We need an entry-level automatic pool cleaner for in-ground pools, the kind that runs only on the pool pump's suction. It's for the big pool-equipment company we already supply. They'll sell it under their own name at about $165, take 30,000 a year, and reopen our price every year. So aim for $36 complete and packed, with three 1 m lengths of hose, and leave us some room for the next round of talks.

It hangs on standard 38 mm sectional pool hose: cuffs 36 mm deep with about 1 degree of taper. The pump gives 76 to 95 L/min at about 0.3 bar below ambient. Pools run from 0.9 to 3 m deep, with chlorine and full sun all season. Keep it under 600 mm tall without the hose, so the hose stays under water at the shallow end, and under 500 mm wide, so it gets past ladders. Owners lift it out by hand, so no more than 2.3 kg without hose.

It should pick up silt, sand and seeds up to 3 mm; leaves are the skimmer's job. It should cover at least 2 m a minute, go some way up the walls, and find its feet again when it falls off. The hose mustn't wind up. Anything that sticks out should take a 30 N knock. Grit will wear some of it out, and the owner must be able to change those parts at home with one screwdriver. How you make it and who makes it for us is open.

The designer's answer:

**Moving on suction alone**

The pump offers 95 L/min at 0.3 bar, which is 47 W of hydraulic power at most. A turbine with gears and driven wheels could use it, but it needs bearings, seals and a gear train in gritty water, and at $36 with hose there is no money for those. I choose a hammer valve instead. One flapper rocks between two passages and shuts them in turn, and each stopped column of water jerks the cleaner a few millimetres. The flapper is the only moving part in the drive.

The jerk depends on column length. A passage 0.42 m long with about 1,600 mm² of section carries 85 L/min at 0.9 m/s. If it stops in an assumed 10 ms, the pulse is 1,000 × 0.42 × 0.9 / 0.01 = 38 kPa, or about 60 N along the tube.

The tube leans 45 degrees, so this splits into 42 N forward and 42 N of lift. At 60 degrees from the floor the push falls to 30 N, the lift rises to 52 N, and the hose spigot ends some 640 mm up, over the limit. At 45 degrees the top edge of the spigot is 535 mm up.

**Staying on the floor and still letting dirt in**

Something must hold the cleaner down against those 42 N. Ballast would use up the mass limit, so a flexible disc 450 mm across does it: water drawn in beneath it lowers the pressure there. It is TPU of 80 Shore A, 3 mm thick and thinner at the rim, with sixteen lobes that can bend separately.

A plain sheet would be sucked flat and shut off the flow. A U-shaped runner under each lobe therefore holds the sheet 3.5 mm off the floor. With these alone, I estimate that suction would draw it down to 2.9 mm between the lobes and stop 3 mm seeds, so a straight runner stands there too. It halves the span, and sag goes with the fourth power of that: 0.6 mm becomes 0.6 / 16 = 0.04 mm. I estimate the cling at about 55 N at 85 L/min. Channels 4.5 mm high would pass larger seeds, but the loss falls roughly with the square of height, to about 33 N, and the foot would lift at each beat. Sixteen 5 mm vents near the hub let out trapped air and ease the cling.

The disc turns freely. Its 7 mm hub sits in an 8 mm groove between the foot pad's sole and a rigid ring under the head, with a 108 mm bore on a 106.5 mm collar. There is no seal to wear.

**The valve and its two passages**

The tube is ASA, which stands sun better than ABS, with 2.5 mm walls. It goes from a rounded square 74 mm across at its mouth to a round of 64 mm at the top. Moulding both passages into it would need two slender D-shaped cores over 400 mm long, which would bend. I use one stout core and cement in a flat ASA divider, 3.5 mm thick, between ribs in the bore. With its edges taken as free to turn, the pulse bends it to 0.75 × 0.038 × 62² / 3.5² = 9 MPa, or 10 MPa at 95 L/min. ASA yields at about 45 MPa, but at eight to ten beats a second fatigue governs: it must be worked out before release, and the divider thickened if it falls short.

The flapper is a TPU wedge of 95 Shore A, 53.5 mm wide. It swings 20 degrees and opens 56 × sin 20° = 19 mm at its free edge. Its hole is 4.6 mm on a 4 mm stainless pin, so each face can settle flat. The stopped column presses it home on a 44 × 40 mm window with 0.038 × 44 × 40 = 67 N; the steady 0.3 bar never stands across it, since the other passage is open. Flapper, pin and seat form a cartridge that slides in from below, and the tube's walls keep the pin in. One rib in the bore runs on to the mouth, so the cartridge and head fit only one way round.

**Weight, float and walls**

A geared steering device would cost too much, so buoyancy and ballast do the steering. A sealed polypropylene float, 56 × 90 mm, displaces about 195 g of water and weighs about 35 g, so it lifts with 1.6 N. On a 190 mm arm that gives 0.3 N m at most. It pitches freely from 5 to 90 degrees off the tube on an acetal pin. The barrel round this pin wears, so its saddle isn't cemented: two screws, 60 mm apart, hold it on bosses on the tube.

A 52 g steel slug sits in a pod on the opposite side of the tube, and a 204 g steel ring in the foot. Both are parted from stock bar and tube, which needs no casting tools. Flooded, the cleaner weighs about 2.3 N, acting some 45 mm from the foot's centre; the treads reach about 70 mm, so it stands. With the ring's ballast in the pod too, the weight would move out by 1.75 × 264 / 2.3 = 200 mm and the cleaner would fall over. On land it does lean over, on to a hollow heel under the tube.

The pod sits in an HDPE strap that doubles as a bumper. A blade on the tube enters the pod's rim and takes side knocks. At the float's 90-degree stop, a 30 N knock gives 30 × 190 = 5,700 N mm. Shared by two pairs of dogs at 8.2 mm radius, that is about 350 N on 20.6 mm², or 17 MPa. A knock on one end of the float can put nearly all of it on one pair: about 34 MPa, around polypropylene's yield. The saddle's upper screw is pulled with about 5,700 / 60 = 95 N, which is little for nearly 12 mm of thread.

**The hose end**

An acetal spigot turns between two polyethylene washers under a hand-tightened polypropylene nut. The nut tightens on a shoulder and leaves 0.6 mm of end play, so overtightening can't lock the swivel. Suction holds the flange on the lower washer, which is the seal.

**Making, building and opening it**

At 30,000 a year nearly every plastic piece is injection moulded. That asks for even walls, about 1 degree of draft and few slides. ASA pieces that never come apart are solvent-cemented, and the float is welded ultrasonically. The bought parts are eight 3.5 × 16 mm stainless screws and the hose. There are no cables.

The divider goes into the tube first, then the junction is cemented on. The valve cartridge follows, then the head with its sealed-in weight, and the cowl; four side screws hold head and cowl. Washers, spigot and nut close the top. The saddle with its two screws, the float, the strap, the disc with its pad and the hose come last.

The owner works the pad's lip off its rim by hand, as with a tyre, and the disc comes with it. Four screws release the flapper. Two more release the saddle; its spare comes with the float on, so the pin stays in.

**Check against the brief**

- Width under 500 mm: met, 450 mm.
- Height under 600 mm: met, 535 mm.
- Mass under 2.3 kg: met on estimate, 1.93 kg; 2.50 kg with three hose lengths.
- 38 mm hose: met, 36 mm of engagement at 1 degree.
- Depth of 3 m: to be tested on the float's weld. Three hose lengths make only about 3 m, so most pools need more of them; the buyer must still say whether owners buy these separately.
- 76 to 95 L/min at 0.3 bar: to be tested. Low flow is the hard end: cling falls with its square to about 44 N, against 38 N of lift.
- 2 m/min: missed at 76 L/min, to be tested above it. I expect 4 to 6 mm a beat and eight to ten beats a second at 85 L/min, so 1.9 to 3.6 m/min; at 76 L/min it may well fall short, which I count as a miss. The passages must grow to 0.48 m and lean at 35 degrees, with head and heel reshaped to clear the disc: the pulse at 76 L/min is then 60 × 76/85 × 0.48/0.42 = 61 N, which gives 50 N of push instead of 38, and 35 N of lift. Whether that makes 2 m/min, and where the weight then falls on the foot, must still be checked.
- Seeds of 3 mm: met on estimate. The channels are 3.5 mm high at rest, and with the runners between the lobes 3.5 - 0.04 = 3.46 mm stays open under suction. If the disc softens to half its stiffness, the sag doubles to 0.08 mm and 3.42 mm is left. Some 0.4 mm of wear on the runners would use up the rest, so the disc's life in grit needs a trial. Silt and sand fit through; whether 76 L/min lifts them is to be tested.
- Walls and righting: to be tested.
- Hose winding up: the swivel turns without end; its friction under suction is to be tested.
- 30 N knock: missed at the float's ends, where one pair of dogs can see about 34 MPa. The dogs must be 14 mm long instead of 7, and the float and its pin 14 mm longer to make room, which brings this down to about 17 MPa. The pod's keel and strap are to be tested.
- One screwdriver: met for the flapper, and for the float's saddle, whose barrel wears too; to be tested for the pad, which must come off by hand and frees the disc. The saddle's two screws, and a slide in the tube's mould for their bosses, add to the cost. The screws form their threads in plastic, so repeated opening wears them.
- Chlorine and sun: UV-stabilised grades throughout; the acetal's life in chlorine is to be tested.
- $36: not costed. Moulds, pieces, assembly, hose and packing must be priced before release, with room for the next talks, and a maker chosen. The hammer valve, the passive steering, the stock-steel weights and the single tube core serve it.

The model that follows still lacks the longer and lower tube and the larger dogs. Both alter moulds, so they hold up the model's release.

design.py (build123d, millimetres) builds the pieces and their assembly, and ends with product, the parts list, where each made piece names the folder of its shop programs. Its other words: bodies: what moves as one, the first standing still; joins: how the copies of a body hold; joints: a tree, each at 0 in the pose drawn; holds_by: the pair that keeps a setting, or hand, or load; lifted: off the floor for this move; stops: copies that meet at the end of a range; rolls: how it runs on the floor; order: each copy with the way it comes from, and how far; show: about six seconds of the product at work; comes_out: pulls right out; along: threaded on before the wire is fixed; yearly: how many are made in a year; spec: the ratings, loads, sizes and flows of such a product; lead: screwed in along its way; tools: tool points with their payload. Part 1 of 2:

FILE: design.py
"""Suction-side pool cleaner with a hammer valve, a dive float and a lobed disc."""
import functools
import math

from build123d import *


WALL = 2.5
DRAFT = 1
PLAY = 0.25  # running play between mouldings, a side
SLIP = 0.15  # play of mouldings that slide together, a side
CEMENT = 0.1  # bond line
UPRIGHT = (Align.CENTER, Align.CENTER, Align.MIN)

# The tube and all that it carries are drawn along Z, with +Y toward the underside.
LEAN, AXIS_HEIGHT = 45, 11
TUBE = Location((0, 0, AXIS_HEIGHT), (LEAN - 90, 0, 0))

# Body tube: a rounded square that blends into a round
TUBE_START, TUBE_END = 67, 587
TUBE_HALF = (37, 31.8)
TUBE_CORNERS = [(TUBE_START, 9), (96, 9), (130, 12), (165, 17), (200, 21), (260, 24), (400, 27.5), (TUBE_END, TUBE_HALF[1])]
CROWN = 6  # degrees by which each side bulges at its ends
TOP_SPIGOT_R, TOP_SPIGOT_L = 29.2, 17
RIBS_AT, RIB_R, RIB_FRONT = (570, 585), 38, -25
HEEL_AT, HEEL_D, HEEL_END = 126, 25, 90
KEEL = [(33, 186), (47, 186), (47, 201.5), (82, 232), (82, 326), (70, 340), (52, 366), (33, 405)]
KEY_AT, KEY = 166, (22, 1.2, 2.5)

# Screws: ST3.5 x 16 pan heads, which form their own tight threads
SCREW_D, SCREW_L, PILOT_D, CLEAR_D, BOSS_D = 3.5, 16, 2.8, 3.9, 8
TIP_ROOM = 0.8
SIDE_SCREW_AT, SIDE_SCREW_Y = 78, (-19, 19)
SIDE_PAD_X, SIDE_SEAT_X = 37, 40

# Head, baffle, foot pad and disc stand upright on the floor.
FLANGE_AF, FLANGE_LOW, FLANGE_TOP, FLANGE_CORNER = 162, 21, 29, 18
COLLAR_FOOT = [(0, -67), (22, -63), (43, -50), (54, -29), (56, 10), (47, 53), (40, 68), (28, 74), (0, 75.5)]
COLLAR_FLARE = [(0, -73), (24, -68.5), (46.5, -54), (57.5, -31), (58, 10), *COLLAR_FOOT[5:]]
COLLAR_SECTIONS = (0.15, 0.25, 0.4, 0.55, 0.7, 0.85)  # shares of its length, above the flare
COLLAR_ROOM = [(0, -62.5), (21, -59), (40, -46.5), (51, -27), (53, 10), (44.3, 52), (37.7, 66), (26.5, 71.3), (0, 72.7)]
HEAD_END = 89
DUCT = (42, 62)
THROAT_D = 64
PAD_D, TREAD_H, SOLE_T, TREADS = 150, 6, 3, 12
NECK_R, RIM_R, RIM_TOP, PAD_TOP = 47.2, 49.7, 15, 20  # the pad's lip is stretched over a full rim
RIM_LEAD = 30  # lead-in of rim and lip, degrees
GROOVE_H, KEEPER_R = 8, 57  # the disc's hub runs between the sole and a ring on the baffle
WEIGHT_D, WEIGHT_WALL, WEIGHT_H, WEIGHT_CHAMFER = 88.9, 9.525, 11, 0.8  # 3 1/2 x 3/8 inch tube
SOLE_TOP = TREAD_H + SOLE_T
GROOVE_TOP = SOLE_TOP + GROOVE_H
DISC_D, DISC_T, DISC_EDGE_T, DISC_FLAT_R = 450, 3, 2.2, 150
DISC_BORE, HUB_W = 108, 5
LOBES, LOBE_R, VALLEY_R, DISC_TURN = 16, 25, 19, -7
FIN_PITCH, FIN_T, FIN_START, FIN_H = 13, 3.4, 136, 8.5
VENT_D, VENT_R = 5, 67  # under the flange; they let out air and ease the cling
CHANNEL_H, RUNNER_T, RUNNER_START, RUNNER_END = 3.5, 2.4, 115, 210  # water and dirt come in between the runners
MID_RUNNER_START = 136  # far enough out to leave the channels' narrowest part free
STAND_OFF_END = 73

# Cowl: height, fall to the rear in degrees, nose, half width, nose length, corner, half width at the rear
COWL_ROWS = [
    (48, 3, -47, 54, 64, 47, 47),
    (52, 3, -43, 51, 60, 43, 43.8),
    (58, 2, -36, 47.5, 56, 36, 41.9),
    (67, 1, -23, 43.7, 54, 27, 41.1),
    (79, 0, -4, 41.5, 54, 18, 40.7),
    (93, 0, 18, 40.6, 55, 13.5, 40.3),
    (108, 0, 38.5, 40.2, 56, 12, 40),
]
COWL_WALL, COWL_BACK, LAND_DRAFT = 2.2, 125, 0.7

# Valve
VALVE_AT, SEAT_ANGLE, SWING = 152, 25, 20
CHAMBER, WINDOW_W, WINDOW = (55, 60), 44, (11, 51)
CREST, FORK_H, FORK_T, FORK_GAP = 8, 7, 1.5, 2.8  # the divider ends in a fork, short of the crest, with room for its own and the tube's length to vary
FORK_PLAY = 0.4  # more than the tongues have, so that the fork only laps the divider and carries no load
TONGUE_ROOT, TONGUE_CHANNEL, TONGUE_LEAD = 29, (3, 3.5), (0.5, 1.5)
FLAPPER_W, FLAPPER_L, FLAPPER_NOSE, APEX_R, FLAPPER_RIM, FLAPPER_WEB = 53.5, 56, 60, 4.5, 4.5, 2.6
VALVE_PIN, VALVE_PIN_CHAMFER, VALVE_PIN_HOLE = (4, 66.6), 0.4, 4.2  # the tube's walls keep the pin in
DIVIDER_END, DIVIDER_T, DIVIDER_EDGE, DIVIDER_PLAY = TUBE_END - WALL, 3.5, 7, 0.35  # it stops on the tube's shoulder
BAULK_L = 25
GUIDE_H, GUIDE_T, GUIDE_DRAFT, GUIDE_START = 2.5, 1.1, 10, HEAD_END + WALL + 0.1  # the ribs' lower ends stop the valve seat

# Swivel
NUT_START, NUT_END, NUT_D, NUT_RIBS, NUT_CONE = 607, 660, 65, 24, 13
THREAD_D, THREAD_PITCH, THREAD_DEPTH, THREAD_FLANK = 55, 4, 0.95, 45  # a moulded cap thread, which the nut strips off its core
THREAD_START, THREAD_TURNS, THREAD_CREST, BACKLASH = 620, 2, 1, 0.4
THRUST_AT, OUTLET_D = 647, 38
WASHER, SWIVEL_FLANGE_T, END_PLAY = (51, 44.5, 1), 3, 0.6
NECK_D, NECK_END = 44, 687
CUFF_D, CUFF_L, CUFF_TAPER = 38, 36, 1  # 38 mm pool hose cuff

# Float
PIVOT_AT, PIVOT_Y, BARREL_D, BARREL_L = 179, -45.5, 20, 38
BAR_AT, BAR_Y, BAR_D, BAR_L = 154, -44, 13, 54
SADDLE_SEAT_Y, SADDLE_SCREWS_AT = -48.5, (138, 198)
SADDLE_SEATS = [(0, SADDLE_SEAT_Y, z) for z in SADDLE_SCREWS_AT]
FLOAT_ANGLE, FLOAT_STOPS = 54, (4.9, 90)  # from lying on the tube to square with it
DOG_ANGLE, DOG_L = 120, 7
STRUT_L, STRUT_T, EYE_D, EYE_L, RING_L = 190, 9, 20, 15, 12
SHANK = [(0, -6.5), (185, -26), (174, 20), (152, 3), (130, -1), (0, 6.5)]
SHANK_CHANNEL = [(0, -4.2), (185, -23.7), (172, 15.6), (153, 0.8), (130, -3.3), (0, 4.2)]
SHANK_WINDOW = [(143, -12), (168, -18), (164, 5)]
FLOAT_D, FLOAT_L, FLOAT_END_D, FLOAT_WALL = 56, 90, 49, 2
PIN_D, PIN_BORE, BARB, BARB_RAMP = 12, 7, 0.3, 45
FINGER_L, FINGER_GAP = 12, 3
KEYWAY_W, KEYWAY_R = 2.6, 4.9
RETAINER_D, RETAINER_H = 21, 7
STRUT_X = BARREL_L / 2 + DOG_L + PLAY
RETAINER_X = STRUT_X + EYE_L + PLAY

# Strap and weight
POD_AT, POD_Y, POD_D, POD_W, POD_RIM, POD_FACE = 277, 96, 69, 22, 4.6, 12.5
POD_LEDGE, SLEEVE_T, POD_LAP = 1.5, 1.6, 10
BLADE_W, BLADE_R, BLADE_Y = 47, 25.5, 82  # the keel's blade in the pod's rim
STRAP_W, STRAP_T = 16, 4.2
STRAP_SCREW_AT, STRAP_FOOT_Y = 557, 44
TAIL_SCREW_AT, TAIL_FOOT_Y, FOOT_END = 186, 47.5, 8
STRAP_SEATS = [(0, STRAP_FOOT_Y, STRAP_SCREW_AT), (0, TAIL_FOOT_Y, TAIL_SCREW_AT)]
STRAP_PATH = [(108, 306), (91, 324), (74, 343), (57, 368), (46, 398), (43, 428), (48, 466), (52, 505), (STRAP_FOOT_Y + STRAP_T / 2, 550)]
TAIL_BEND, TAIL_ANGLE, TAIL_L = (TAIL_FOOT_Y + STRAP_T / 2, 200), 41, 72
# Flooded, the cleaner weighs 2.3 N; slug and foot weight bring this to 45 mm from the foot's middle, within its treads.
SLUG, SLUG_CHAMFER = (20.637, 20), 1  # 13/16 inch bar

# Hose: three sections of 38 mm sectional pool hose
HOSE_D, HOSE_CUFF_D, HOSE_PITCH, HOSE_GROOVE = 46.5, 43, 8, 0.8
HOSE_PLAIN, HOSE_BEAD_D, HOSE_BEAD_W = 16, 49, 4  # a cuff's smooth part, and the bead that ends it
HOSE_PRESS = 0.2  # a free cuff is 0.4 under its spigot; it is drawn half stretched
HOSE_FLOOR = HOSE_BEAD_D / 2 + 0.5
HOSE_ARCH = [(17, 611, 618), (81, 722, 677), (196, 835, 668), (323, 905, 565), (407, 903, 389), (448, 853, 216), (491, 737, 72)]
HOSE_COIL = [(532, 560), (500, 422), (408, 330), (270, 286), (122, 318), (2, 425), (-42, 590), (22, 762), (165, 862), (320, 840), (422, 735), (468, 565)]


def sin(degrees):
    return math.sin(math.radians(degrees))


def cos(degrees):
    return math.cos(math.radians(degrees))


def tan(degrees):
    return math.tan(math.radians(degrees))


def between(x, rows):
    """The value at x on straight lines through rows of (x, value)."""
    (x0, a), (x1, b) = next((pair for pair in zip(rows, rows[1:]) if x <= pair[1][0]), rows[-2:])
    return a + (b - a) * (x - x0) / (x1 - x0)


def tube_half(z):
    return between(z, [(TUBE_START, TUBE_HALF[0]), (TUBE_END, TUBE_HALF[1])])


def crowned_point(half, corner, angle):
    """The point of a crowned, rounded square whose normal lies at angle, from 0 to 90 degrees."""
    if angle > 45:
        return crowned_point(half, corner, 90 - angle)[::-1]
    k = cos(CROWN) - sin(CROWN)
    side = (half - corner * k) / (1 - k)
    if angle <= CROWN:
        return half - side * (1 - cos(angle)), side * sin(angle)
    centre = (side - corner) * sin(CROWN)
    return centre + corner * cos(angle), centre + corner * sin(angle)


def eight_arcs(right, plane):
    """A face of eight arcs, symmetric in X, from nine points that run up its right side."""
    ring = [*right, *[(-x, y) for x, y in right[-2:0:-1]]]
    arcs = [Edge.make_three_point_arc(*(plane.from_local_coords(ring[(k + i) % 16]) for i in (1, 2, 3))) for k in range(0, 16, 2)]
    return Face(Wire(arcs))


def tube_section(z, inset=0.0, frame=Location()):
    quarter = [crowned_point(tube_half(z) - inset, between(z, TUBE_CORNERS) - inset, a) for a in (0, CROWN, 45, 90 - CROWN, 90)]
    return eight_arcs([(x, -y) for x, y in quarter[:0:-1]] + quarter, Plane(frame * Pos(0, 0, z)))


def tube_form(start, end, inset=0.0, frame=Location()):
    """The tube's outer form from start to end, or the form that lies inset inside it."""
    stations = [start, *[z for z, _ in TUBE_CORNERS[1:-1] if start < z < end], end]
    return Solid.make_loft([tube_section(z, inset, frame).outer_wire() for z in stations], ruled=True)


def turned(profile):
    """The solid that a closed list of (radius, height) sweeps about Z; a third number rounds that corner."""
    with BuildPart() as part:
        with BuildSketch(Plane.XZ) as section:
            Polygon(*[corner[:2] for corner in profile], align=None)
            for r, z, radius in (corner for corner in profile if len(corner) == 3):
                fillet(section.vertices().sort_by_distance((r, z))[0], radius)
        revolve(axis=Axis.Z)
    return part.part


def side_screw_planes(x, frame=Location()):
    """A plane at each of the four side screws, facing outward."""
    return [Plane(frame * Plane((side * x, y, SIDE_SCREW_AT), (0, 0, 1), (side, 0, 0)).location) for side in (1, -1) for y in SIDE_SCREW_Y]


def land_x(z):
    """The drafted lands in the cowl lie so far from the middle at the height z."""
    return SIDE_PAD_X + (side_screw_planes(0, TUBE)[0].origin.Z - z) * tan(LAND_DRAFT)


def strap_edge(offset):
    """The curve that runs beside the strap's middle line in the Y-Z plane; a positive offset lies away from the tube."""
    middle = Edge.make_spline([Vector(*p) for p in STRAP_PATH], [Vector(-1, 1).normalized(), Vector(0, 1)])
    return [middle @ (k / 24) + (middle % (k / 24)).rotate(Axis.Z, -90) * offset for k in range(25)]


def tube_bore(start):
    """The room in the tube, from start through its top."""
    with BuildPart() as bore:
        add(tube_form(start, TUBE_END - WALL, WALL))
        with BuildSketch(Plane.XY.offset(TUBE_END - WALL)):
            Circle(TOP_SPIGOT_R - WALL + 0.1)
        extrude(amount=TOP_SPIGOT_L + WALL, taper=DRAFT)
    return bore.part


def guide_rib(start, side, face, play=0.0):
    """One of the four ribs that run up the bore's sides to its shoulder; each pair is a groove for the divider."""
    near, far, depth = DIVIDER_EDGE / 2 + CEMENT - play, DIVIDER_EDGE / 2 + CEMENT + GUIDE_T + play, GUIDE_H + play + 0.5
    spread = depth * tan(GUIDE_DRAFT)

    def section(z):
        tip = tube_half(z) - WALL - GUIDE_H - play
        corners = [(tip + depth, near - spread), (tip, near), (tip, far), (tip + depth, far + spread)]
        return Wire.make_polygon([(side * x, face * y, z) for x, y in corners])

    return Solid.make_loft([section(start), section(DIVIDER_END + 0.5)], ruled=True)


def make_body():
    with BuildPart() as body:
        # Keel that cradles the pod; its blade enters the rim and takes side knocks
        with BuildSketch(Plane.YZ):
            Polygon(*KEEL, align=None)
            with Locations((POD_Y, POD_AT)):
                Circle(POD_D / 2 + 0.5, mode=Mode.SUBTRACT)
            with Locations((BLADE_Y, POD_AT)):
                Rectangle(POD_D / 2, BLADE_W, align=(Align.MAX, Align.CENTER))
            with Locations((POD_Y, POD_AT)):
                Circle(BLADE_R, mode=Mode.SUBTRACT)
        extrude(amount=WALL / 2, both=True)
        add(tube_form(TUBE_START, TUBE_END))
        with BuildSketch(Plane.XY.offset(TUBE_END)):
            Circle(TOP_SPIGOT_R)
        extrude(amount=TOP_SPIGOT_L, taper=DRAFT)
        # Two ribs round the sides and the back
        for z in RIBS_AT:
            rib = turned([(RIB_R - 8, z - 1.2), (RIB_R, z - 0.8), (RIB_R, z + 0.8), (RIB_R - 8, z + 1.2)])
            add(split(rib, Plane.XZ.offset(-RIB_FRONT), keep=Keep.BOTTOM, mode=Mode.PRIVATE))
        # Hollow heel
        root = tube_half(HEEL_AT) - 1.5
        with BuildSketch(Plane((0, root, HEEL_AT), z_dir=(0, 1, 0))):
            Circle(HEEL_D / 2)
        extrude(amount=HEEL_END - root)
        with BuildSketch(Plane((0, HEEL_END, HEEL_AT), z_dir=(0, -1, 0))):
            Circle(HEEL_D / 2 - WALL + 0.3)
        extrude(amount=HEEL_END - root - 2, taper=DRAFT, mode=Mode.SUBTRACT)
        # Cross ribs under the strap's lower foot and under the pod, and a boss for each screw
        with BuildSketch(Plane.YZ):
            for y, z in ((TAIL_FOOT_Y - 0.1, TAIL_SCREW_AT), (POD_Y - POD_D / 2 - 0.5, POD_AT)):
                with Locations((y, z)):
                    Rectangle(y - tube_half(z) + 1.5, WALL, align=(Align.MAX, Align.CENTER))
        extrude(amount=STRAP_W / 2 + 1, both=True, taper=DRAFT)
        for seat in (Plane(at, z_dir=(0, -at[1], 0)) for at in STRAP_SEATS + SADDLE_SEATS):
            with BuildSketch(seat):
                Circle(BOSS_D / 2)
            extrude(amount=abs(seat.origin.Y) - tube_half(seat.origin.Z) + 1)
            with BuildSketch(seat):
                Circle(PILOT_D / 2)
            extrude(amount=SCREW_L - STRAP_T + TIP_ROOM, mode=Mode.SUBTRACT)
        # Key for the saddle, pads and holes for the side screws
        with Locations((0, -tube_half(KEY_AT), KEY_AT)):
            Box(KEY[0], 2 * KEY[1], KEY[2])
        for plane in side_screw_planes(SIDE_PAD_X):
            with BuildSketch(plane.offset(land_x((TUBE * plane.location).position.Z) - SIDE_PAD_X)):
                Circle(BOSS_D / 2)
            extrude(amount=-2.2)
        with BuildSketch(*side_screw_planes(SIDE_SEAT_X)):
            Circle(CLEAR_D / 2)
        extrude(amount=-8, taper=DRAFT, mode=Mode.SUBTRACT)
        add(tube_bore(TUBE_START - 1), mode=Mode.SUBTRACT)
        # One guide rib runs on to the mouth, so that valve seat and head go in one way only
        add(guide_rib(TUBE_START + 1, 1, 1))
        for side, face in ((1, -1), (-1, 1), (-1, -1)):
            add(guide_rib(GUIDE_START, side, face))
        # A short rib under the shoulder baulks a divider that is put in crosswise
        with BuildSketch(Plane.XY.offset(DIVIDER_END - BAULK_L)):
            with Locations((0, WALL - tube_half(DIVIDER_END) - 0.5)):
                Rectangle(GUIDE_T, GUIDE_H, align=(Align.CENTER, Align.MIN))
        extrude(amount=BAULK_L + 0.5, taper=-DRAFT)
    return body.part


def make_divider():
    """Parts the tube's bore into two D-shaped passages; its flanged edges are cemented between the guide ribs."""
    flange = GUIDE_H - DIVIDER_PLAY

    def section(z, lead_in=0.0):
        edge, high = tube_half(z) - WALL - DIVIDER_PLAY, DIVIDER_EDGE / 2 - lead_in
        corner = [(edge - 0.2, high - (flange - 0.2) * tan(GUIDE_DRAFT)), (edge - flange, high), (edge - flange - 0.3, DIVIDER_T / 2)]
        right = [*[(x, -y) for x, y in corner[::-1]], (edge, 0), *corner]
        return Face(Wire.make_polygon([(side * x, side * y, z) for side in (1, -1) for x, y in right]))

    with BuildPart() as divider:
        loft([section(VALVE_AT + CREST + FORK_GAP), section(DIVIDER_END - 4), section(DIVIDER_END, 1)], ruled=True)
    return divider.part


def wedge_point(angle, along, out):
    """A point in the Y-Z plane, along a face that leans by angle from -Z, and out from the line through the pin."""
    return along * sin(angle) + out * cos(angle), -along * cos(angle) + out * sin(angle)


def seat_form(grow, bottom):
    """The valve chamber about the pin, grown by a wall."""
    reach, half = APEX_R + grow, CHAMBER[1] / 2 + grow
    knee = wedge_point(SEAT_ANGLE, (half - reach * cos(SEAT_ANGLE)) / sin(SEAT_ANGLE), reach)
    right = [(half + 0.2, bottom), knee, wedge_point(SEAT_ANGLE, 0, reach)]
    top = APEX_R + grow + 2
    with BuildPart() as form:
        with BuildSketch(Plane.YZ):
            Polygon(*right, *[(-y, z) for y, z in right[::-1]], align=None)
            Circle(reach + 0.4)
        extrude(amount=CHAMBER[0], both=True)
        with BuildSketch(Plane.XZ):
            low, high = CHAMBER[0] / 2 + grow + (top - bottom) * tan(0.6), CHAMBER[0] / 2 + grow
            Polygon((-low, bottom), (low, bottom), (high, top), (-high, top), align=None)
        extrude(amount=CHAMBER[1], both=True, mode=Mode.INTERSECT)
    return form.part


SEAT_BASE = HEAD_END - VALVE_AT
WINDOW_LINE = [wedge_point(SEAT_ANGLE, WINDOW[0], APEX_R + WALL - 0.1), wedge_point(SEAT_ANGLE, WINDOW[1], APEX_R + 0.1)]


def seat_tongue():
    """Rides between a pair of guide ribs from the seat's rim to its crest, and passes each beat's side thrust to the tube."""
    def wall(z):
        return tube_half(VALVE_AT + z) - WALL

    def trapezium(flank, z):
        return Face(Wire.make_polygon([*[(x, -y, z) for x, y in flank], *[(x, y, z) for x, y in flank[::-1]]]))

    def section(z, lead_in=0.0):
        half = DIVIDER_EDGE / 2 + CEMENT - SLIP - lead_in
        return trapezium([(x, half - (x - wall(z) + GUIDE_H) * tan(GUIDE_DRAFT)) for x in (TONGUE_ROOT, wall(z))], z)

    def channel(z):
        width, depth = TONGUE_CHANNEL
        return trapezium([(wall(z) - depth + x, width / 2 + x * tan(2 * DRAFT)) for x in (0, depth + 1)], z)

    with BuildPart(mode=Mode.PRIVATE) as tongue:
        loft([section(SEAT_BASE), section(CREST - TONGUE_LEAD[1]), section(CREST, TONGUE_LEAD[0])], ruled=True)
        loft([channel(SEAT_BASE + WALL), channel(CREST + 1)], mode=Mode.SUBTRACT)
    return tongue.part


def make_valve_seat():
    with BuildPart() as seat:
        add(seat_form(WALL, SEAT_BASE))
        with Locations((0, 0, SEAT_BASE)):
            Box(80, 80, WALL, align=UPRIGHT)
        # The notch takes the long guide rib.
        add(Pos(0, 0, -VALVE_AT) * guide_rib(TUBE_START, 1, 1, PLAY), mode=Mode.SUBTRACT)
        # The crest and a tongue on each side carry the divider down to the rim.
        with BuildSketch(Plane.YZ):
            Polygon((-1.5, SEAT_BASE), (1.5, SEAT_BASE), (0.8, CREST), (-0.8, CREST), align=None)
        extrude(amount=TONGUE_ROOT, both=True)
        tongue = seat_tongue()
        with PolarLocations(0, 2):
            add(tongue)
        add(tube_form(HEAD_END - 1, VALVE_AT + CREST + 1, WALL + SLIP, Pos(0, 0, -VALVE_AT)), mode=Mode.INTERSECT)
        # The fork laps the divider's end.
        slot, top = DIVIDER_T / 2 + FORK_PLAY, CREST + FORK_H
        with BuildSketch(Plane.YZ):
            Polygon((slot - 0.05, APEX_R + 1), (slot + FORK_T + 0.2, APEX_R + 1), (slot + FORK_T, top), (slot + 0.6, top), (slot + 0.05, top - 1), align=None)
            mirror(about=Plane.YZ)
        extrude(amount=CHAMBER[0] / 2 + WALL - 0.3, both=True)
        add(seat_form(0, SEAT_BASE - 1), mode=Mode.SUBTRACT)
        # A window in each seat
        top, low = (Vector(0, *p) for p in WINDOW_LINE)
        with BuildSketch(Plane((top + low) / 2, (1, 0, 0), (top - low).cross(Vector(1, 0, 0)))):
            RectangleRounded(WINDOW_W, (top - low).length, 3)
        mirror(extrude(amount=WALL + 0.3, both=True, taper=-4, mode=Mode.SUBTRACT), Plane.XZ, mode=Mode.SUBTRACT)
        Cylinder(VALVE_PIN_HOLE / 2, 80, rotation=(0, 90, 0), mode=Mode.SUBTRACT)
    return seat.part


def make_flapper():
    angle = SEAT_ANGLE - SWING / 2
    corner, root = wedge_point(angle, FLAPPER_L, APEX_R), wedge_point(angle, 0, APEX_R)
    with BuildPart() as flapper:
        with BuildSketch(Plane.YZ):
            with BuildLine():
                Polyline((-root[0], root[1]), (-corner[0], corner[1]), (0, -FLAPPER_NOSE), corner, root)
                ThreePointArc(root, (0, APEX_R), (-root[0], root[1]))
            make_face()
        extrude(amount=FLAPPER_W, both=True)
        with BuildSketch(Plane.XZ):
            with Locations((0, -FLAPPER_NOSE / 2)):
                Rectangle(FLAPPER_W, 2 * FLAPPER_NOSE)
        extrude(amount=25, both=True, taper=0.6, mode=Mode.INTERSECT)
        # Two pockets in each sealing face and four in the nose, down to an even web
        width = (FLAPPER_W - FLAPPER_WEB) / 2 - FLAPPER_RIM - 0.7
        for top, low in ((-FLAPPER_RIM - 0.5, corner[1] + FLAPPER_RIM), (corner[1], -FLAPPER_NOSE - 5)):
            with BuildSketch(Plane.XZ.offset(FLAPPER_WEB / 2)):
                with Locations((0, (top + low) / 2)):
                    with GridLocations(width + FLAPPER_WEB + 0.6, 0, 2, 1):
                        RectangleRounded(width, top - low, 1.2)
            mirror(extrude(amount=25, taper=-DRAFT, mode=Mode.SUBTRACT), Plane.XZ, mode=Mode.SUBTRACT)
        # The hole is oversize, so that the faces seat flat.
        Cylinder(VALVE_PIN[0] / 2 + 0.3, FLAPPER_W + 2, rotation=(0, 90, 0), mode=Mode.SUBTRACT)
    return flapper.part


def octagon(inset):
    with BuildSketch(mode=Mode.PRIVATE) as outline:
        RegularPolygon(FLANGE_AF / 2 - inset, 8, major_radius=False, rotation=22.5)
        fillet(outline.vertices(), FLANGE_CORNER - inset)
    return outline.sketch.face()


def collar_form(foot, end, inset):
    """The head's leaning collar, from its footprint to the tube's section."""
    return Solid.make_loft([eight_arcs(foot, Plane.XY.offset(FLANGE_TOP - 1)).outer_wire(), tube_section(end, inset, TUBE).outer_wire()], ruled=True)


def flared_collar():
    """The collar's outside, whose front and sides flow into the flange."""
    flare, foot = (eight_arcs(outline, Plane.XY.offset(FLANGE_TOP - 1)).outer_wire() for outline in (COLLAR_FLARE, COLLAR_FOOT))
    top = tube_section(TUBE_START, 0, TUBE).outer_wire()

    def section(share):
        return Wire([Edge.make_three_point_arc(*[(a @ u) * (1 - share) + (b @ u) * share for u in (0, 0.5, 1)]) for a, b in zip(foot.edges(), top.edges())])

    return Solid.make_loft([flare, *map(section, COLLAR_SECTIONS), top])


DUCT_DIAGONAL = Plane((0, 0, (TUBE_START - WALL + HEAD_END) / 2), (1, 0, 0), (0, HEAD_END - TUBE_START + WALL, DUCT[1]))


def make_head():
    under = FLANGE_TOP - WALL
    with BuildPart() as spigot:
        add(tube_form(TUBE_START - 1, HEAD_END, WALL + SLIP))
        # Each side is hollowed round its two screw bosses.
        floor = DUCT[0] / 2 + WALL + 0.2
        for side in (1, -1):
            with BuildSketch(Plane((side * floor, 0, (TUBE_START + HEAD_END - 1.5) / 2), (0, 1, 0), (side, 0, 0))):
                Rectangle(80, HEAD_END - TUBE_START - 2 * WALL + 0.5)
            hollow = extrude(amount=SIDE_PAD_X - floor, taper=-DRAFT, mode=Mode.PRIVATE)
            with BuildSketch(*side_screw_planes(floor - 1)):
                Circle(BOSS_D / 2)
            add(hollow - extrude(amount=SIDE_SEAT_X - floor, taper=DRAFT, mode=Mode.PRIVATE), mode=Mode.SUBTRACT)
        with BuildSketch(*side_screw_planes(SIDE_SEAT_X - SCREW_L - TIP_ROOM)):
            Circle(PILOT_D / 2)
        extrude(amount=SCREW_L, mode=Mode.SUBTRACT)
        add(guide_rib(TUBE_START - 1, 1, 1, PLAY), mode=Mode.SUBTRACT)
    with BuildPart() as duct:  # its sides have draft both ways from the diagonal
        with BuildSketch(DUCT_DIAGONAL):
            Rectangle(DUCT[0], 2 * DUCT[1])
        extrude(amount=DUCT[1] / 2, both=True, taper=-2)
        with Locations((0, 0, TUBE_START - WALL - 0.5)):
            Box(2 * DUCT[0], DUCT[1], HEAD_END - TUBE_START + 2 * WALL, align=UPRIGHT, mode=Mode.INTERSECT)
    with BuildPart() as head:
        extrude(Pos(0, 0, FLANGE_LOW) * octagon(0), amount=FLANGE_TOP - FLANGE_LOW, taper=3)
        fillet(head.edges().group_by(Axis.Z)[-1], 4)
        extrude(Pos(0, 0, FLANGE_LOW) * octagon(WALL), amount=under - FLANGE_LOW, taper=3, mode=Mode.SUBTRACT)
        add(flared_collar())
        add(TUBE * spigot.part)
        add(collar_form(COLLAR_ROOM, TUBE_START - WALL, WALL), mode=Mode.SUBTRACT)
        extrude(eight_arcs(COLLAR_ROOM, Plane.XY.offset(FLANGE_TOP - 1)), amount=3, dir=(0, 0, -1), mode=Mode.SUBTRACT)
        add(TUBE * duct.part, mode=Mode.SUBTRACT)
    return head.part


def cowl_section(height, fall, nose, half, length, corner, rear, wall):
    nose, half, corner, rear, length = nose + 1.6 * wall, half - wall, corner - wall, rear - wall, length - 1.6 * wall
    end = COWL_BACK + wall
    quarter = [crowned_point(half, corner, a) for a in (90, 90 - CROWN / 2, 80, 62, 45, 28, 10, CROWN / 2, 0)]
    right = [(x, nose + length * (1 - y / half)) for x, y in quarter]
    right += [(rear + (half - rear) * share, nose + length + (end - nose - length) * part) for share, part in ((0.65, 0.2), (0.1, 0.45), (0, 0.7), (0, 1))]
    return [Vector(x, y, height - y * tan(fall)) for x, y in [*[(-x, y) for x, y in right[:0:-1]], *right]]


def cowl_form(wall):
    """The cowl's outside, or with a wall the room in it, which runs past the lip."""
    rows = [cowl_section(*row, wall) for row in COWL_ROWS]
    if wall:
        rows[0] = [p + (p - q) * 0.1 for p, q in zip(*rows[:2])]
    middle = rows[len(rows) // 2]
    steps = [0]
    for a, b in zip(middle, middle[1:]):
        steps.append(steps[-1] + (b - a).length)
    return Solid.make_loft([Wire([Edge.make_spline(row, parameters=steps), Edge.make_line(row[-1], row[0])]) for row in rows])


def make_cowl():
    half = BOSS_D / 2 + 1.5
    with BuildPart() as lands:  # one behind each screw bears on the tube's pad
        for plane in side_screw_planes(0, TUBE)[:2]:
            _, y, z = plane.origin
            with BuildSketch(Plane((land_x(z), y, z), (0, 1, 0), (1, 0, tan(LAND_DRAFT)))):
                Polygon((-half / 2, -half), (half / 2, -half), (half, -half / 2), (half + 1, 25), (-half - 1, 25), (-half, -half / 2), align=None)
            extrude(amount=12)
        mirror(about=Plane.YZ)
    with BuildPart() as cowl:
        add(cowl_form(0))
        add(cowl_form(COWL_WALL) - lands.part, mode=Mode.SUBTRACT)
        split(bisect_by=Plane(TUBE).offset(HEAD_END), keep=Keep.BOTTOM)
        with BuildSketch(*side_screw_planes(SIDE_SEAT_X, TUBE)):
            Circle(BOSS_D / 2)
        extrude(amount=8, mode=Mode.SUBTRACT)
        with BuildSketch(*side_screw_planes(SIDE_SEAT_X, TUBE)):
            Circle(CLEAR_D / 2)
        extrude(amount=-5, mode=Mode.SUBTRACT)
    return cowl.part


BAFFLE_TOP = FLANGE_TOP - WALL - CEMENT
BAFFLE_LOW = BAFFLE_TOP - WALL


RIM_FLOOR = SOLE_TOP + WALL
THROAT_R = THROAT_D / 2 + WALL - 0.1  # outside of the throat at the rim's floor
RIM_CATCH = RIM_R - NECK_R


def make_baffle():
    """Closes the head from below. Its throat and neck are the walls of the weight's chamber."""
    throat, neck = THROAT_D / 2, NECK_R - CEMENT
    with BuildPart() as baffle:
        extrude(Pos(0, 0, BAFFLE_LOW) * octagon(WALL + 0.5), amount=WALL, taper=3)
        add(turned([(0, BAFFLE_LOW), (THROAT_R + 0.2, BAFFLE_LOW), (THROAT_R - 0.1, TREAD_H + 0.5), (THROAT_R - 0.4, TREAD_H), (0, TREAD_H)]))
        add(turned([(0, BAFFLE_TOP), (throat + 1.5, BAFFLE_TOP), (throat + 0.25, BAFFLE_LOW), (throat, SOLE_TOP), (throat + 1, TREAD_H), (0, TREAD_H)]), mode=Mode.SUBTRACT)
        add(turned([(neck - WALL + 0.2, BAFFLE_LOW), (neck + 0.15, BAFFLE_LOW), (neck - 0.05, RIM_FLOOR + CEMENT), (neck - WALL + 0.4, RIM_FLOOR + CEMENT)]))
        # One ring backs the pad's lip, and one keeps the disc's hub down.
        for inner, low in ((RIM_R, PAD_TOP + 0.1), (KEEPER_R, GROOVE_TOP)):
            add(turned([(inner - 0.15, BAFFLE_LOW), (inner + WALL + 0.15, BAFFLE_LOW), (inner + WALL, low, 0.6), (inner, low, 0.6)]))
    return baffle.part


def make_foot_weight():
    with BuildPart() as weight:
        with BuildSketch():
            Circle(WEIGHT_D / 2)
            Circle(WEIGHT_D / 2 - WEIGHT_WALL, mode=Mode.SUBTRACT)
        extrude(amount=WEIGHT_H)
        chamfer(weight.edges().group_by(Axis.Z)[-1].sort_by(SortBy.RADIUS)[-1], WEIGHT_CHAMFER)
    return weight.part


RIM_LEAD_TOP = SOLE_TOP + RIM_CATCH / 2 / tan(RIM_LEAD)


def make_foot_rim():
    """Laps the baffle's throat and neck all round, which seals the weight in, and carries the foot pad."""
    bore = THROAT_R + CEMENT
    with BuildPart() as rim:
        add(turned([(bore - 0.1, TREAD_H), (bore + 1.8, TREAD_H), (bore + WALL, SOLE_TOP, 1), (RIM_R - RIM_CATCH / 2, SOLE_TOP), (RIM_R, RIM_LEAD_TOP), (RIM_R - 0.1, RIM_TOP),
                    (NECK_R + 0.4, RIM_TOP), (NECK_R, RIM_TOP - 0.6), (NECK_R - 0.05, RIM_FLOOR), (bore + 0.4, RIM_FLOOR), (bore, RIM_FLOOR - 0.6)]))
    return rim.part


def make_foot_pad():
    """Its collar is the disc's journal; the collar's lip is worked over the rim like a tyre. The rim holds it, and it seals on the neck."""
    bore, edge, journal, lip = RIM_R + 0.2, PAD_D / 2, DISC_BORE / 2 - 0.75, NECK_R - 0.2
    lead = RIM_R - RIM_CATCH / 2 - lip
    with BuildPart() as pad:
        add(turned([(bore, TREAD_H), (edge, TREAD_H), (edge - 0.03, TREAD_H + 1.2), (edge - 1, SOLE_TOP - 0.8), (journal, SOLE_TOP, 0.4), (journal - 0.2, PAD_TOP - 0.8), (journal - 1, PAD_TOP),
                    (lip + lead, PAD_TOP), (lip, PAD_TOP - lead / tan(RIM_LEAD)), (lip, RIM_TOP), (bore - 0.15, RIM_TOP)]))
        # Treads: water and dirt pass between them.
        with BuildSketch(Plane.XY.offset(TREAD_H)):
            with PolarLocations((bore + edge) / 2, TREADS, 180 / TREADS):
                SlotOverall(edge - bore - 0.6, 5)
        extrude(amount=-TREAD_H, taper=5)
        chamfer(pad.edges().group_by(Axis.Z)[0], 0.8)
    return pad.part


HUB_LOW, HUB_TOP, HUB_R = SOLE_TOP + 0.5, GROOVE_TOP - 0.5, DISC_BORE / 2 + HUB_W + 1


def disc_cone(depth):
    """The disc's section from the hub to its flat, at a depth under the top face."""
    return Edge.make_spline([Vector(HUB_R, HUB_TOP - depth), Vector(DISC_FLAT_R, CHANNEL_H + DISC_T - depth)], [Vector(1, -0.05).normalized(), Vector(1, 0)])


def under_disc():
    """All that lies between the floor and the middle of the disc's sheet."""
    cone, middle, edge = disc_cone(DISC_T / 2), (HUB_LOW + HUB_TOP) / 2, DISC_D
    with BuildPart(mode=Mode.PRIVATE) as room:
        with BuildSketch(Plane.XZ):
            with BuildLine():
                add(cone)
                Polyline(cone @ 1, (edge, CHANNEL_H), (edge, -1), (0, -1), (0, middle), (DISC_BORE / 2 + 1, middle), cone @ 0)
            make_face()
        revolve(axis=Axis.Z)
    return room.part


def make_disc():
    tip, bore, step = DISC_D / 2, DISC_BORE / 2, 360 / LOBES
    lobe = Vector(tip - LOBE_R, 0)
    reach = lobe.X * cos(step / 2) + math.sqrt((LOBE_R + VALLEY_R) ** 2 - (lobe.X * sin(step / 2)) ** 2)
    flank = lobe + (Vector(reach, 0).rotate(Axis.Z, step / 2) - lobe).normalized() * LOBE_R
    other, valley = Vector(flank.X, -flank.Y), Vector(reach - VALLEY_R, 0).rotate(Axis.Z, step / 2)
    with BuildPart() as fins:
        with BuildSketch(Plane.XY.offset(1.5)):
            for y in (-FIN_PITCH, 0, FIN_PITCH):
                end = lobe.X + math.sqrt(LOBE_R**2 - y**2) - 2.5
                with Locations(((FIN_START + end) / 2, y)):
                    SlotOverall(end - FIN_START, FIN_T)
        extrude(amount=FIN_H, taper=4)
        with BuildSketch(Plane.XZ):
            with BuildLine():
                Spline((FIN_START, 2.5), (160, 6.5), (205, FIN_H), (tip - 7, FIN_H - 1), (tip, 3))
                Polyline((tip, 3), (tip, 0), (FIN_START, 0), (FIN_START, 2.5))
            make_face()
        extrude(amount=LOBE_R, both=True, mode=Mode.INTERSECT)
    # A U-shaped runner under each lobe stands on the floor, so that suction can't shut the channels between them.
    # A stand-off between each two vents keeps the sheet off the pad's sole
    with BuildPart() as runner:
        with BuildSketch():
            with BuildLine() as path:
                bend = RUNNER_START + FIN_PITCH
                Line((RUNNER_END, FIN_PITCH), (bend, FIN_PITCH))
                ThreePointArc((bend, FIN_PITCH), (RUNNER_START, 0), (bend, -FIN_PITCH))
                Line((bend, -FIN_PITCH), (RUNNER_END, -FIN_PITCH))
            SlotArc(path.wire(), RUNNER_T)
            # A straight runner between each two lobes, where the sheet would sag most
            mid_end = reach - VALLEY_R - 2.5
            with Locations(Rot(0, 0, step / 2) * Pos((MID_RUNNER_START + mid_end) / 2, 0, 0)):
                SlotOverall(mid_end - MID_RUNNER_START, RUNNER_T)
        extrude(amount=HUB_LOW, taper=-4)
        with BuildSketch(Plane.XY.offset(HUB_LOW + 0.1)):
            with Locations(((bore + 1.5 + STAND_OFF_END) / 2, 0)):
                SlotOverall(STAND_OFF_END - bore - 1.5, RUNNER_T)
        extrude(amount=HUB_TOP - HUB_LOW, taper=-2)
        add(under_disc(), mode=Mode.INTERSECT)
    with BuildPart() as disc:
        with BuildSketch(Plane.XZ):
            with BuildLine():
                top, under = disc_cone(0), disc_cone(DISC_T)
                add([top, under])
                Polyline(top @ 1, (tip + 1, CHANNEL_H + DISC_EDGE_T), (tip + 1, CHANNEL_H), under @ 1)
                Polyline(under @ 0, (bore + HUB_W - 1.5, HUB_TOP - DISC_T - 1), (bore + HUB_W - 2, HUB_LOW), (bore + 0.5, HUB_LOW), (bore, (HUB_LOW + HUB_TOP) / 2), (bore + 0.5, HUB_TOP), top @ 0)
            make_face()
        revolve(axis=Axis.Z)
        with BuildSketch():
            with BuildLine():
                for k in range(LOBES):
                    ThreePointArc(*[p.rotate(Axis.Z, k * step) for p in (other, Vector(tip, 0), flank)])
                    ThreePointArc(*[p.rotate(Axis.Z, k * step) for p in (flank, valley, other.rotate(Axis.Z, step))])
            make_face()
        extrude(amount=GROOVE_TOP, mode=Mode.INTERSECT)
        with PolarLocations(0, LOBES):
            add(Pos(0, 0, CHANNEL_H) * fins.part)
            add(runner.part)
        with PolarLocations(VENT_R, LOBES, step / 2):
            Cylinder(VENT_D / 2, 2 * GROOVE_TOP, mode=Mode.SUBTRACT)
    return disc.part


THREAD_ROOT = THREAD_D / 2 - THREAD_DEPTH
THREAD_ZONE = (THREAD_START - THREAD_PITCH / 2, THREAD_START + (THREAD_TURNS + 1) * THREAD_PITCH)
SWIVEL_AT = THRUST_AT + WASHER[2]
NUT_SHOULDER = SWIVEL_AT + SWIVEL_FLANGE_T + WASHER[2] + END_PLAY


def thread_ridge(root, crest, width, z):
    """A right-hand ridge that starts on +Y at the height z, and stands from the radius root to a crest of that width."""
    flank = width / 2 + abs(crest - root) * tan(THREAD_FLANK)
    with BuildPart(mode=Mode.PRIVATE) as ridge:
        with BuildSketch(Plane.XZ):
            Polygon((root, -flank), (crest + width * tan(2 * DRAFT), -width / 2), (crest, width / 2), (root, flank), align=None)
        sweep(path=Edge.make_helix(THREAD_PITCH, THREAD_PITCH, root), is_frenet=True)
    return [Pos(0, 0, z + k * THREAD_PITCH) * Rot(0, 0, 90) * ridge.part for k in range(THREAD_TURNS)]


def make_junction():
    """Joins the two passages, and carries the union thread and the swivel's thrust face."""
    socket, collar, nose, outlet = TOP_SPIGOT_R + CEMENT, TUBE_HALF[1], WASHER[0] / 2, OUTLET_D / 2
    floor, ceiling = TUBE_END + TOP_SPIGOT_L + 0.3, THRUST_AT - WALL
    with BuildPart() as junction:
        add(turned([
            (socket + 0.4, TUBE_END), (collar, TUBE_END), (collar - 0.4, NUT_START, 0.6), (THREAD_ROOT, NUT_START, 0.8), (THREAD_ROOT, THREAD_ZONE[1]),
            (nose, THRUST_AT, 0.4), (outlet, THRUST_AT), (outlet + 0.5, ceiling, 1), (nose - 2.3, ceiling, 1.5),
            (THREAD_ROOT - 2.2, floor, 1), (socket - TOP_SPIGOT_L * tan(DRAFT), floor, 0.3), (socket, TUBE_END + 0.5)]))
        for turn in thread_ridge(THREAD_ROOT - 0.3, THREAD_D / 2, THREAD_CREST, THREAD_START + THREAD_PITCH / 2):
            add(turn)
    return junction.part


def make_nut():
    band, land, bore, mouth = NUT_D / 2, THREAD_D / 2 + SLIP, WASHER[0] / 2 + PLAY, NECK_D / 2 + PLAY
    band_top, dome = NUT_START + 11, NUT_END - NUT_CONE
    with BuildPart() as nut:
        with BuildSketch(Plane.XZ):
            with BuildLine():
                Polyline((mouth + 2, NUT_END), (mouth + 0.1, NUT_END), (mouth, NUT_SHOULDER), (bore, NUT_SHOULDER), (land - 0.2, THREAD_ZONE[1] + 3), (land - 0.07, THREAD_ZONE[1]),
                         (land + 0.1, THREAD_ZONE[0]), (band - 3.8, THREAD_ZONE[0] - 2), (band - 3.5, NUT_START), (band, NUT_START), (band - 0.3, band_top), (band - 1.6, band_top + 1), (band - 3.3, dome))
                TangentArc((band - 3.3, dome), (mouth + 2, NUT_END), tangent=(-0.15, 1))
            make_face()
        revolve(axis=Axis.Z)
        with BuildPart(mode=Mode.PRIVATE) as rib:
            with BuildSketch(Plane.XZ):
                Polygon((band - 2.5, band_top - 1), (band - 0.4, band_top - 1), (band - 2, dome - 3), (band - 4, dome + 1), (band - 4.5, dome - 3), (band - 2.7, THREAD_ZONE[1]), align=None)
            extrude(amount=2, both=True)
            with BuildSketch(Plane.YZ):
                Polygon((-1.7, band_top - 1), (1.7, band_top - 1), (1.1, NUT_END), (-1.1, NUT_END), align=None)
            extrude(amount=band, mode=Mode.INTERSECT)
        with PolarLocations(0, NUT_RIBS):
            add(rib.part)
        # Tightened on the junction's shoulder, its thread bears on the upper flank.
        width = THREAD_PITCH - THREAD_CREST - BACKLASH - 2 * (THREAD_DEPTH - SLIP) * tan(THREAD_FLANK)
        for turn in thread_ridge(land + 0.3, THREAD_ROOT + SLIP, width, THREAD_START + BACKLASH / 2):
            add(turn)
    return nut.part


CUFF_ROOT = CUFF_D / 2 + CUFF_L / 2 * tan(CUFF_TAPER)
CUFF_TIP = CUFF_D / 2 - CUFF_L / 2 * tan(CUFF_TAPER)


def make_swivel():
    neck, flange, top, end = NECK_D / 2, WASHER[0] / 2 - PLAY, SWIVEL_AT + SWIVEL_FLANGE_T, NECK_END + CUFF_L
    with BuildPart() as swivel:
        # The spigot takes a 38 mm pool hose cuff.
        add(turned([(neck - WALL + 0.5, SWIVEL_AT), (flange, SWIVEL_AT), (flange - 0.1, top), (neck, top), (neck - 0.4, NECK_END - 0.5), (neck - 0.9, NECK_END),
                    (CUFF_ROOT, NECK_END), (CUFF_TIP, end - 1), (CUFF_TIP - 0.7, end), (CUFF_TIP - 2.2, end), (CUFF_ROOT - 2.2, NECK_END - 1), (CUFF_ROOT - 1.2, NECK_END - 2.2),
                    (neck - WALL - 0.4, NECK_END - 3), (neck - WALL, SWIVEL_AT + 0.5)]))
    return swivel.part


def make_thrust_washer():
    with BuildPart() as washer:
        with BuildSketch():
            Circle(WASHER[0] / 2)
            Circle(WASHER[1] / 2, mode=Mode.SUBTRACT)
        extrude(amount=WASHER[2])
    return washer.part


def dog(start, end):
    """A sector of the barrel's wall in a sketch, between two angles."""
    middle, outer, inner = (start + end) / 2, BARREL_D / 2 - 0.3, PIN_D / 2 + PLAY + 0.4
    spots = [[(r * cos(a), r * sin(a)) for a in (start, middle, end)] for r in (outer, inner)]
    return Face(Wire([*(Edge.make_three_point_arc(*arc) for arc in spots), *(Edge.make_line(spots[0][k], spots[1][k]) for k in (0, 2))]))


def make_saddle():
    top = -tube_half(PIVOT_AT) - WALL
    barrels = [(PIVOT_Y, PIVOT_AT, BARREL_D, PIN_D + 2 * PLAY, BARREL_L / 2), (BAR_Y, BAR_AT, BAR_D, BAR_D - 2 * WALL, BAR_L / 2)]
    with BuildPart() as saddle:
        with BuildSketch(Plane.YZ):
            with Locations((top + 4, (BAR_AT + PIVOT_AT) / 2 + 1)):
                RectangleRounded(8, PIVOT_AT - BAR_AT + 16, 1.5)
            with Locations((top, PIVOT_AT), (top, BAR_AT)):
                Rectangle(4, 8)
            # A plate across both barrels rests on the tube's screw bosses
            with Locations((SADDLE_SEAT_Y - STRAP_T / 2, sum(SADDLE_SCREWS_AT) / 2)):
                Rectangle(STRAP_T, SADDLE_SCREWS_AT[1] - SADDLE_SCREWS_AT[0] + BOSS_D + 2)
        extrude(amount=BARREL_L / 2 - 3, taper=DRAFT)
        for y, z, outer, bore, length in barrels:
            with Locations(Plane((0, y, z), z_dir=(1, 0, 0))):
                Cone(outer / 2 + 0.2, outer / 2 + 0.2 - length * tan(DRAFT), length, align=UPRIGHT)
                Cone(bore / 2, bore / 2 + length * tan(DRAFT), length, align=UPRIGHT, mode=Mode.SUBTRACT)
        # A dog on each end of the barrel stops the struts square with the tube
        with BuildSketch(Plane.YZ.offset(BARREL_L / 2)):
            with Locations((PIVOT_Y, PIVOT_AT)):
                add(dog(90 + FLOAT_STOPS[1] + DOG_ANGLE / 2, 450 - DOG_ANGLE / 2))
        extrude(amount=DOG_L, taper=DRAFT)
        mirror(about=Plane.YZ)
        add(tube_form(BAR_AT - 20, PIVOT_AT + 19, -SLIP), mode=Mode.SUBTRACT)
        with Locations((0, -tube_half(KEY_AT), KEY_AT)):
            Box(KEY[0] + 2 * SLIP, 2 * (KEY[1] + SLIP), KEY[2] + 2 * SLIP, mode=Mode.SUBTRACT)
        with Locations(*SADDLE_SEATS):
            Cylinder(CLEAR_D / 2, 3 * STRAP_T, rotation=(90, 0, 0), mode=Mode.SUBTRACT)
    return saddle.part


def strut(hand):
    """Lies along X from its eye, with its inner face on z = 0."""
    with BuildPart() as part:
        with BuildSketch() as outline:
            Polygon(*SHANK, align=None)
            fillet(outline.vertices().filter_by_position(Axis.X, 100, 160), 40)
        extrude(amount=STRUT_T, taper=1.5)
        # A channel in the outer face, and a window under the float
        with BuildSketch(Plane.XY.offset(WALL)) as channel:
            Polygon(*SHANK_CHANNEL, align=None)
            fillet(channel.vertices().filter_by_position(Axis.X, 100, 160), 42)
        extrude(amount=STRUT_T, taper=-1.5, mode=Mode.SUBTRACT)
        with BuildSketch() as window:
            Polygon(*SHANK_WINDOW, align=None)
            fillet(window.vertices(), 2)
        extrude(amount=STRUT_T, taper=-1.5, mode=Mode.SUBTRACT)
        for x, outer, bore, length in ((0, EYE_D, PIN_D + 2 * PLAY, EYE_L), (STRUT_L, FLOAT_D, FLOAT_END_D + 0.1, RING_L)):
            with Locations((x, 0, 0)):
                Cone(outer / 2, outer / 2 - length * tan(DRAFT), length, align=UPRIGHT)
                Cone(bore / 2, bore / 2 + length * tan(DRAFT), length, align=UPRIGHT, mode=Mode.SUBTRACT)
        # A key makes the pin turn with the struts, so that the long barrel takes the wear
        with BuildSketch():
            with Locations((KEYWAY_R + PLAY, 0)):
                Rectangle(WALL, KEYWAY_W - 2 * SLIP, align=(Align.MIN, Align.CENTER))
        extrude(amount=EYE_L, taper=DRAFT)
        with BuildSketch(-Plane.XY):
            add(dog(-DOG_ANGLE / 2, DOG_ANGLE / 2))
        extrude(amount=DOG_L, taper=DRAFT)
        if hand < 0:
            mirror(about=Plane.XZ, mode=Mode.REPLACE)
    return part.part


def make_right_strut():
    return strut(1)


def make_left_strut():
    return strut(-1)


def float_end():
    """The outside of a float's end, from its shoulder to the axis, with the bead over which a press snaps a strut's ring for good."""
    seat, end, bead = FLOAT_END_D / 2, FLOAT_L / 2, STRUT_X + RING_L + 0.1
    return [(seat, STRUT_X), (seat, bead), (seat + 0.7, bead + 0.3), (seat + 0.65, bead + 1), (seat - 0.3, end - 1.5), (seat - 0.8, end - 0.5), (seat - 1.8, end), (0, end)]


def make_float_shell():
    outer, room, end = FLOAT_D / 2, FLOAT_END_D / 2 - FLOAT_WALL, FLOAT_L / 2 - FLOAT_WALL
    with BuildPart() as shell:
        # The step in its mouth takes the cap
        # The shear joint is drawn as welded, without the 0.2 mm that melts
        add(turned([(outer - 1.1, -STRUT_X), (outer, -STRUT_X), (outer - 0.8, STRUT_X), *float_end(), (0, end), (room - 1.3, end), (room - 0.3, end - 1), (room, STRUT_X - FLOAT_WALL),
                    (outer - FLOAT_WALL - 0.9, STRUT_X - FLOAT_WALL), (outer - FLOAT_WALL - 0.1, FLOAT_WALL - STRUT_X), (outer - 1.15, FLOAT_WALL - STRUT_X)]))
    return shell.part


def make_float_cap():
    rim, room, end = FLOAT_D / 2 - 1.15, FLOAT_END_D / 2 - FLOAT_WALL, FLOAT_L / 2 - FLOAT_WALL
    with BuildPart() as cap:
        add(turned([(room, STRUT_X - FLOAT_WALL), (rim, STRUT_X - FLOAT_WALL), (rim, STRUT_X), *float_end(), (0, end), (room - 1.3, end), (room - 0.3, end - 1)]))
    return cap.part


PIN_END = RETAINER_X + RETAINER_H - 2.6
PIN_GROOVE = (RETAINER_X + 0.2, RETAINER_X + 2.2)


def pin_slots():
    """The cross that parts one end of the float pin into four springy fingers."""
    with BuildPart(mode=Mode.PRIVATE) as slots:
        with BuildSketch(Plane.XY.offset(PIN_END - FINGER_L)):
            Rectangle(PIN_D + 2, FINGER_GAP)
            Rectangle(FINGER_GAP, PIN_D + 2)
        extrude(amount=FINGER_L + 1, taper=-DRAFT)
    return slots.part

def make_float_pin():
    r, bore, depth = PIN_D / 2, PIN_BORE / 2, BARB + 0.1
    half = [(r, PIN_GROOVE[0] - 0.5), (r - depth, PIN_GROOVE[0]), (r - depth, PIN_GROOVE[1] - depth * tan(BARB_RAMP)), (r, PIN_GROOVE[1]), (r, PIN_END - 1.2), (r - 0.7, PIN_END), (bore + 0.4, PIN_END)]
    with BuildPart() as pin:
        add(turned([*half, (bore, 0), *[(x, -z) for x, z in half[::-1]]]))
        mirror(add(pin_slots(), mode=Mode.SUBTRACT), Plane.XY, mode=Mode.SUBTRACT)
        with Locations((KEYWAY_R, 0, 0)):
            Box(r, KEYWAY_W, 2 * PIN_END, align=(Align.MIN, Align.CENTER, Align.CENTER), mode=Mode.SUBTRACT)
    return pin.part


def make_retainer():
    """Its bead is as deep as will strip off a core; it only keeps the pin from walking out."""
    r, rim, floor = PIN_D / 2, RETAINER_D / 2, PIN_END - RETAINER_X + 0.1
    low, high = (z - RETAINER_X for z in PIN_GROOVE)
    with BuildPart() as retainer:
        with BuildSketch(Plane.XZ):
            with BuildLine():
                Polyline((0, RETAINER_H), (0, floor), (r, floor), (r, high), (r - BARB, high - BARB * tan(BARB_RAMP)), (r - BARB, low + 1), (r + 0.15, 0), (r + 1.4, 0), (r + 1.6, 3),
                         (rim - 1.7, 2.5), (rim - 1.4, 0), (rim, 0), (rim - 0.2, 2.5))
                ThreePointArc((rim - 0.2, 2.5), (rim - 1.1, 4.6), (rim - 3, 5.8))
                TangentArc((0, RETAINER_H), (rim - 3, 5.8), tangent=(1, 0))
            make_face()
        revolve(axis=Axis.Z)
    return retainer.part


def blade_slot():
    with BuildPart(mode=Mode.PRIVATE) as slot:
        with BuildSketch(Plane((0, BLADE_Y + 6, POD_AT), (1, 0, 0), (0, -1, 0))):
            Rectangle(WALL + 2 * PLAY + 0.1, BLADE_W + 2 * PLAY)
        extrude(amount=POD_D, taper=-0.6)
    return slot.part


def make_strap():
    bore, end = POD_D / 2 - POD_RIM, STRAP_SCREW_AT + FOOT_END

    def band(x, half):
        outer, inner = ([Vector(x, p.X, p.Y) for p in strap_edge(offset)] for offset in (half, -half))
        tips = [Vector(x, side[-1].Y, end) for side in (outer, inner)]
        return Face(Wire([Edge.make_spline(outer), Edge.make_line(outer[-1], tips[0]), Edge.make_line(*tips), Edge.make_line(tips[1], inner[-1]), Edge.make_spline(inner[::-1]), Edge.make_line(inner[0], outer[0])]))

    with BuildPart() as strap:
        edge = STRAP_T / 2 - STRAP_W / 2 * tan(DRAFT)
        loft([band(-STRAP_W / 2, edge), band(0, STRAP_T / 2), band(STRAP_W / 2, edge)], ruled=True)
        # The tail bends into a foot behind the tube
        with BuildSketch(Plane.YZ):
            with BuildLine():
                bend = Vector(TAIL_BEND)
                FilletPolyline((bend.X, TAIL_SCREW_AT - FOOT_END), bend, bend + Vector(TAIL_L, 0).rotate(Axis.Z, TAIL_ANGLE), radius=1.5 * STRAP_T)
                offset(amount=STRAP_T / 2, kind=Kind.INTERSECTION)
            make_face()
        extrude(amount=STRAP_W / 2, both=True, taper=DRAFT)
        with Locations(Location((0, POD_Y, POD_AT), (0, 90, 0))):
            half = [(POD_D / 2 - 0.3, POD_W / 2 - 1), (POD_D / 2 - 1.3, POD_W / 2), (bore + 0.2, POD_W / 2), (bore, POD_LEDGE), (bore - 4, POD_LEDGE - 0.1)]
            Cylinder(bore + 1, POD_W, mode=Mode.SUBTRACT)
            add(turned([(POD_D / 2, 0), *half, *[(r, -z) for r, z in half[::-1]]]))
        add(blade_slot(), mode=Mode.SUBTRACT)
        with Locations(*STRAP_SEATS):
            Cylinder(CLEAR_D / 2, 3 * STRAP_T, rotation=(90, 0, 0), mode=Mode.SUBTRACT)
    return strap.part


POD_FLOOR, SLEEVE_R = SLUG[1] / 2 + 0.2, SLUG[0] / 2 + 0.1


def pod_face():
    """The outline that cap and lid share: a face, and a skirt that bears on the rim's ledge."""
    skirt = POD_D / 2 - POD_RIM - 0.15
    return [(0, POD_FLOOR), (0, POD_FACE), (skirt - 2, POD_FACE), (skirt - 0.8, POD_FACE - 0.5), (skirt - 0.2, POD_FACE - 1.7), (skirt, POD_LEDGE), (skirt - 1.4, POD_LEDGE), (skirt - 1.7, POD_FLOOR)]


def sleeve_r(z):
    """The outside of the cap's sleeve."""
    return SLEEVE_R + SLEEVE_T + z * tan(0.6)


def make_pod_cap():
    end = 0.5 - POD_FLOOR
    with BuildPart() as cap:
        # Its sleeve takes the whole slug
        add(turned([*pod_face(), (sleeve_r(POD_FLOOR), POD_FLOOR), (sleeve_r(end + 0.6), end + 0.6), (sleeve_r(end) - 0.4, end), (SLEEVE_R + 0.2, end), (SLEEVE_R, POD_FLOOR)]))
    return cap.part


def make_pod_lid():
    mouth = POD_FLOOR - 0.5 - POD_LAP
    bore, foot = sleeve_r(-mouth) + CEMENT, sleeve_r(-POD_FLOOR) + CEMENT
    with BuildPart() as lid:
        # Its socket is cemented over the cap's sleeve all round, and seals the slug in
        add(turned([*pod_face(), (bore + SLEEVE_T, POD_FLOOR), (bore + SLEEVE_T - 0.2, mouth), (bore + 0.4, mouth), (bore, mouth + 0.6), (foot, POD_FLOOR)]))
    return lid.part


def make_slug():
    with BuildPart() as slug:
        Cylinder(SLUG[0] / 2, SLUG[1])
        chamfer(slug.edges().group_by(Axis.Z)[-1], SLUG_CHAMFER)
    return slug.part


def make_valve_pin():
    with BuildPart() as pin:
        Cylinder(VALVE_PIN[0] / 2, VALVE_PIN[1], align=UPRIGHT)
        chamfer(pin.edges().filter_by(GeomType.CIRCLE), VALVE_PIN_CHAMFER)
    return pin.part


def make_screw():
    r = SCREW_D / 2
    with BuildPart() as screw:
        add(turned([(0, -SCREW_L), (0.35, -SCREW_L), (r, 2.8 - SCREW_L), (r, 0), (3.3, 0), (3.3, 1.7), (2.25, 2.9), (0, 2.9)]))
        with BuildSketch(Plane.XY.offset(2.9)):
            Rectangle(3.6, 0.9)
            Rectangle(0.9, 3.6)
        extrude(amount=-1.6, mode=Mode.SUBTRACT)
    return screw.part


@functools.cache
def hose_line():
    """The hose's middle line: straight over the spigot, then an arch, then a coil on the floor."""
    start, free = ((TUBE * Pos(0, 0, z)).position for z in (NECK_END, NECK_END + CUFF_L + 4))
    points = [free, *map(Vector, HOSE_ARCH), *[Vector(x, y, HOSE_FLOOR) for x, y in HOSE_COIL]]
    ways = [(free - start).normalized(), *[(b - a).normalized() for a, b in zip(points, points[2:])], (points[-1] - points[-2]).normalized()]
    ways = [Vector(w.X, w.Y, 0).normalized() if p.Z == HOSE_FLOOR else w for p, w in zip(points, ways)]
    return Wire([Edge.make_line(start, free), Edge.make_spline(points, ways)])
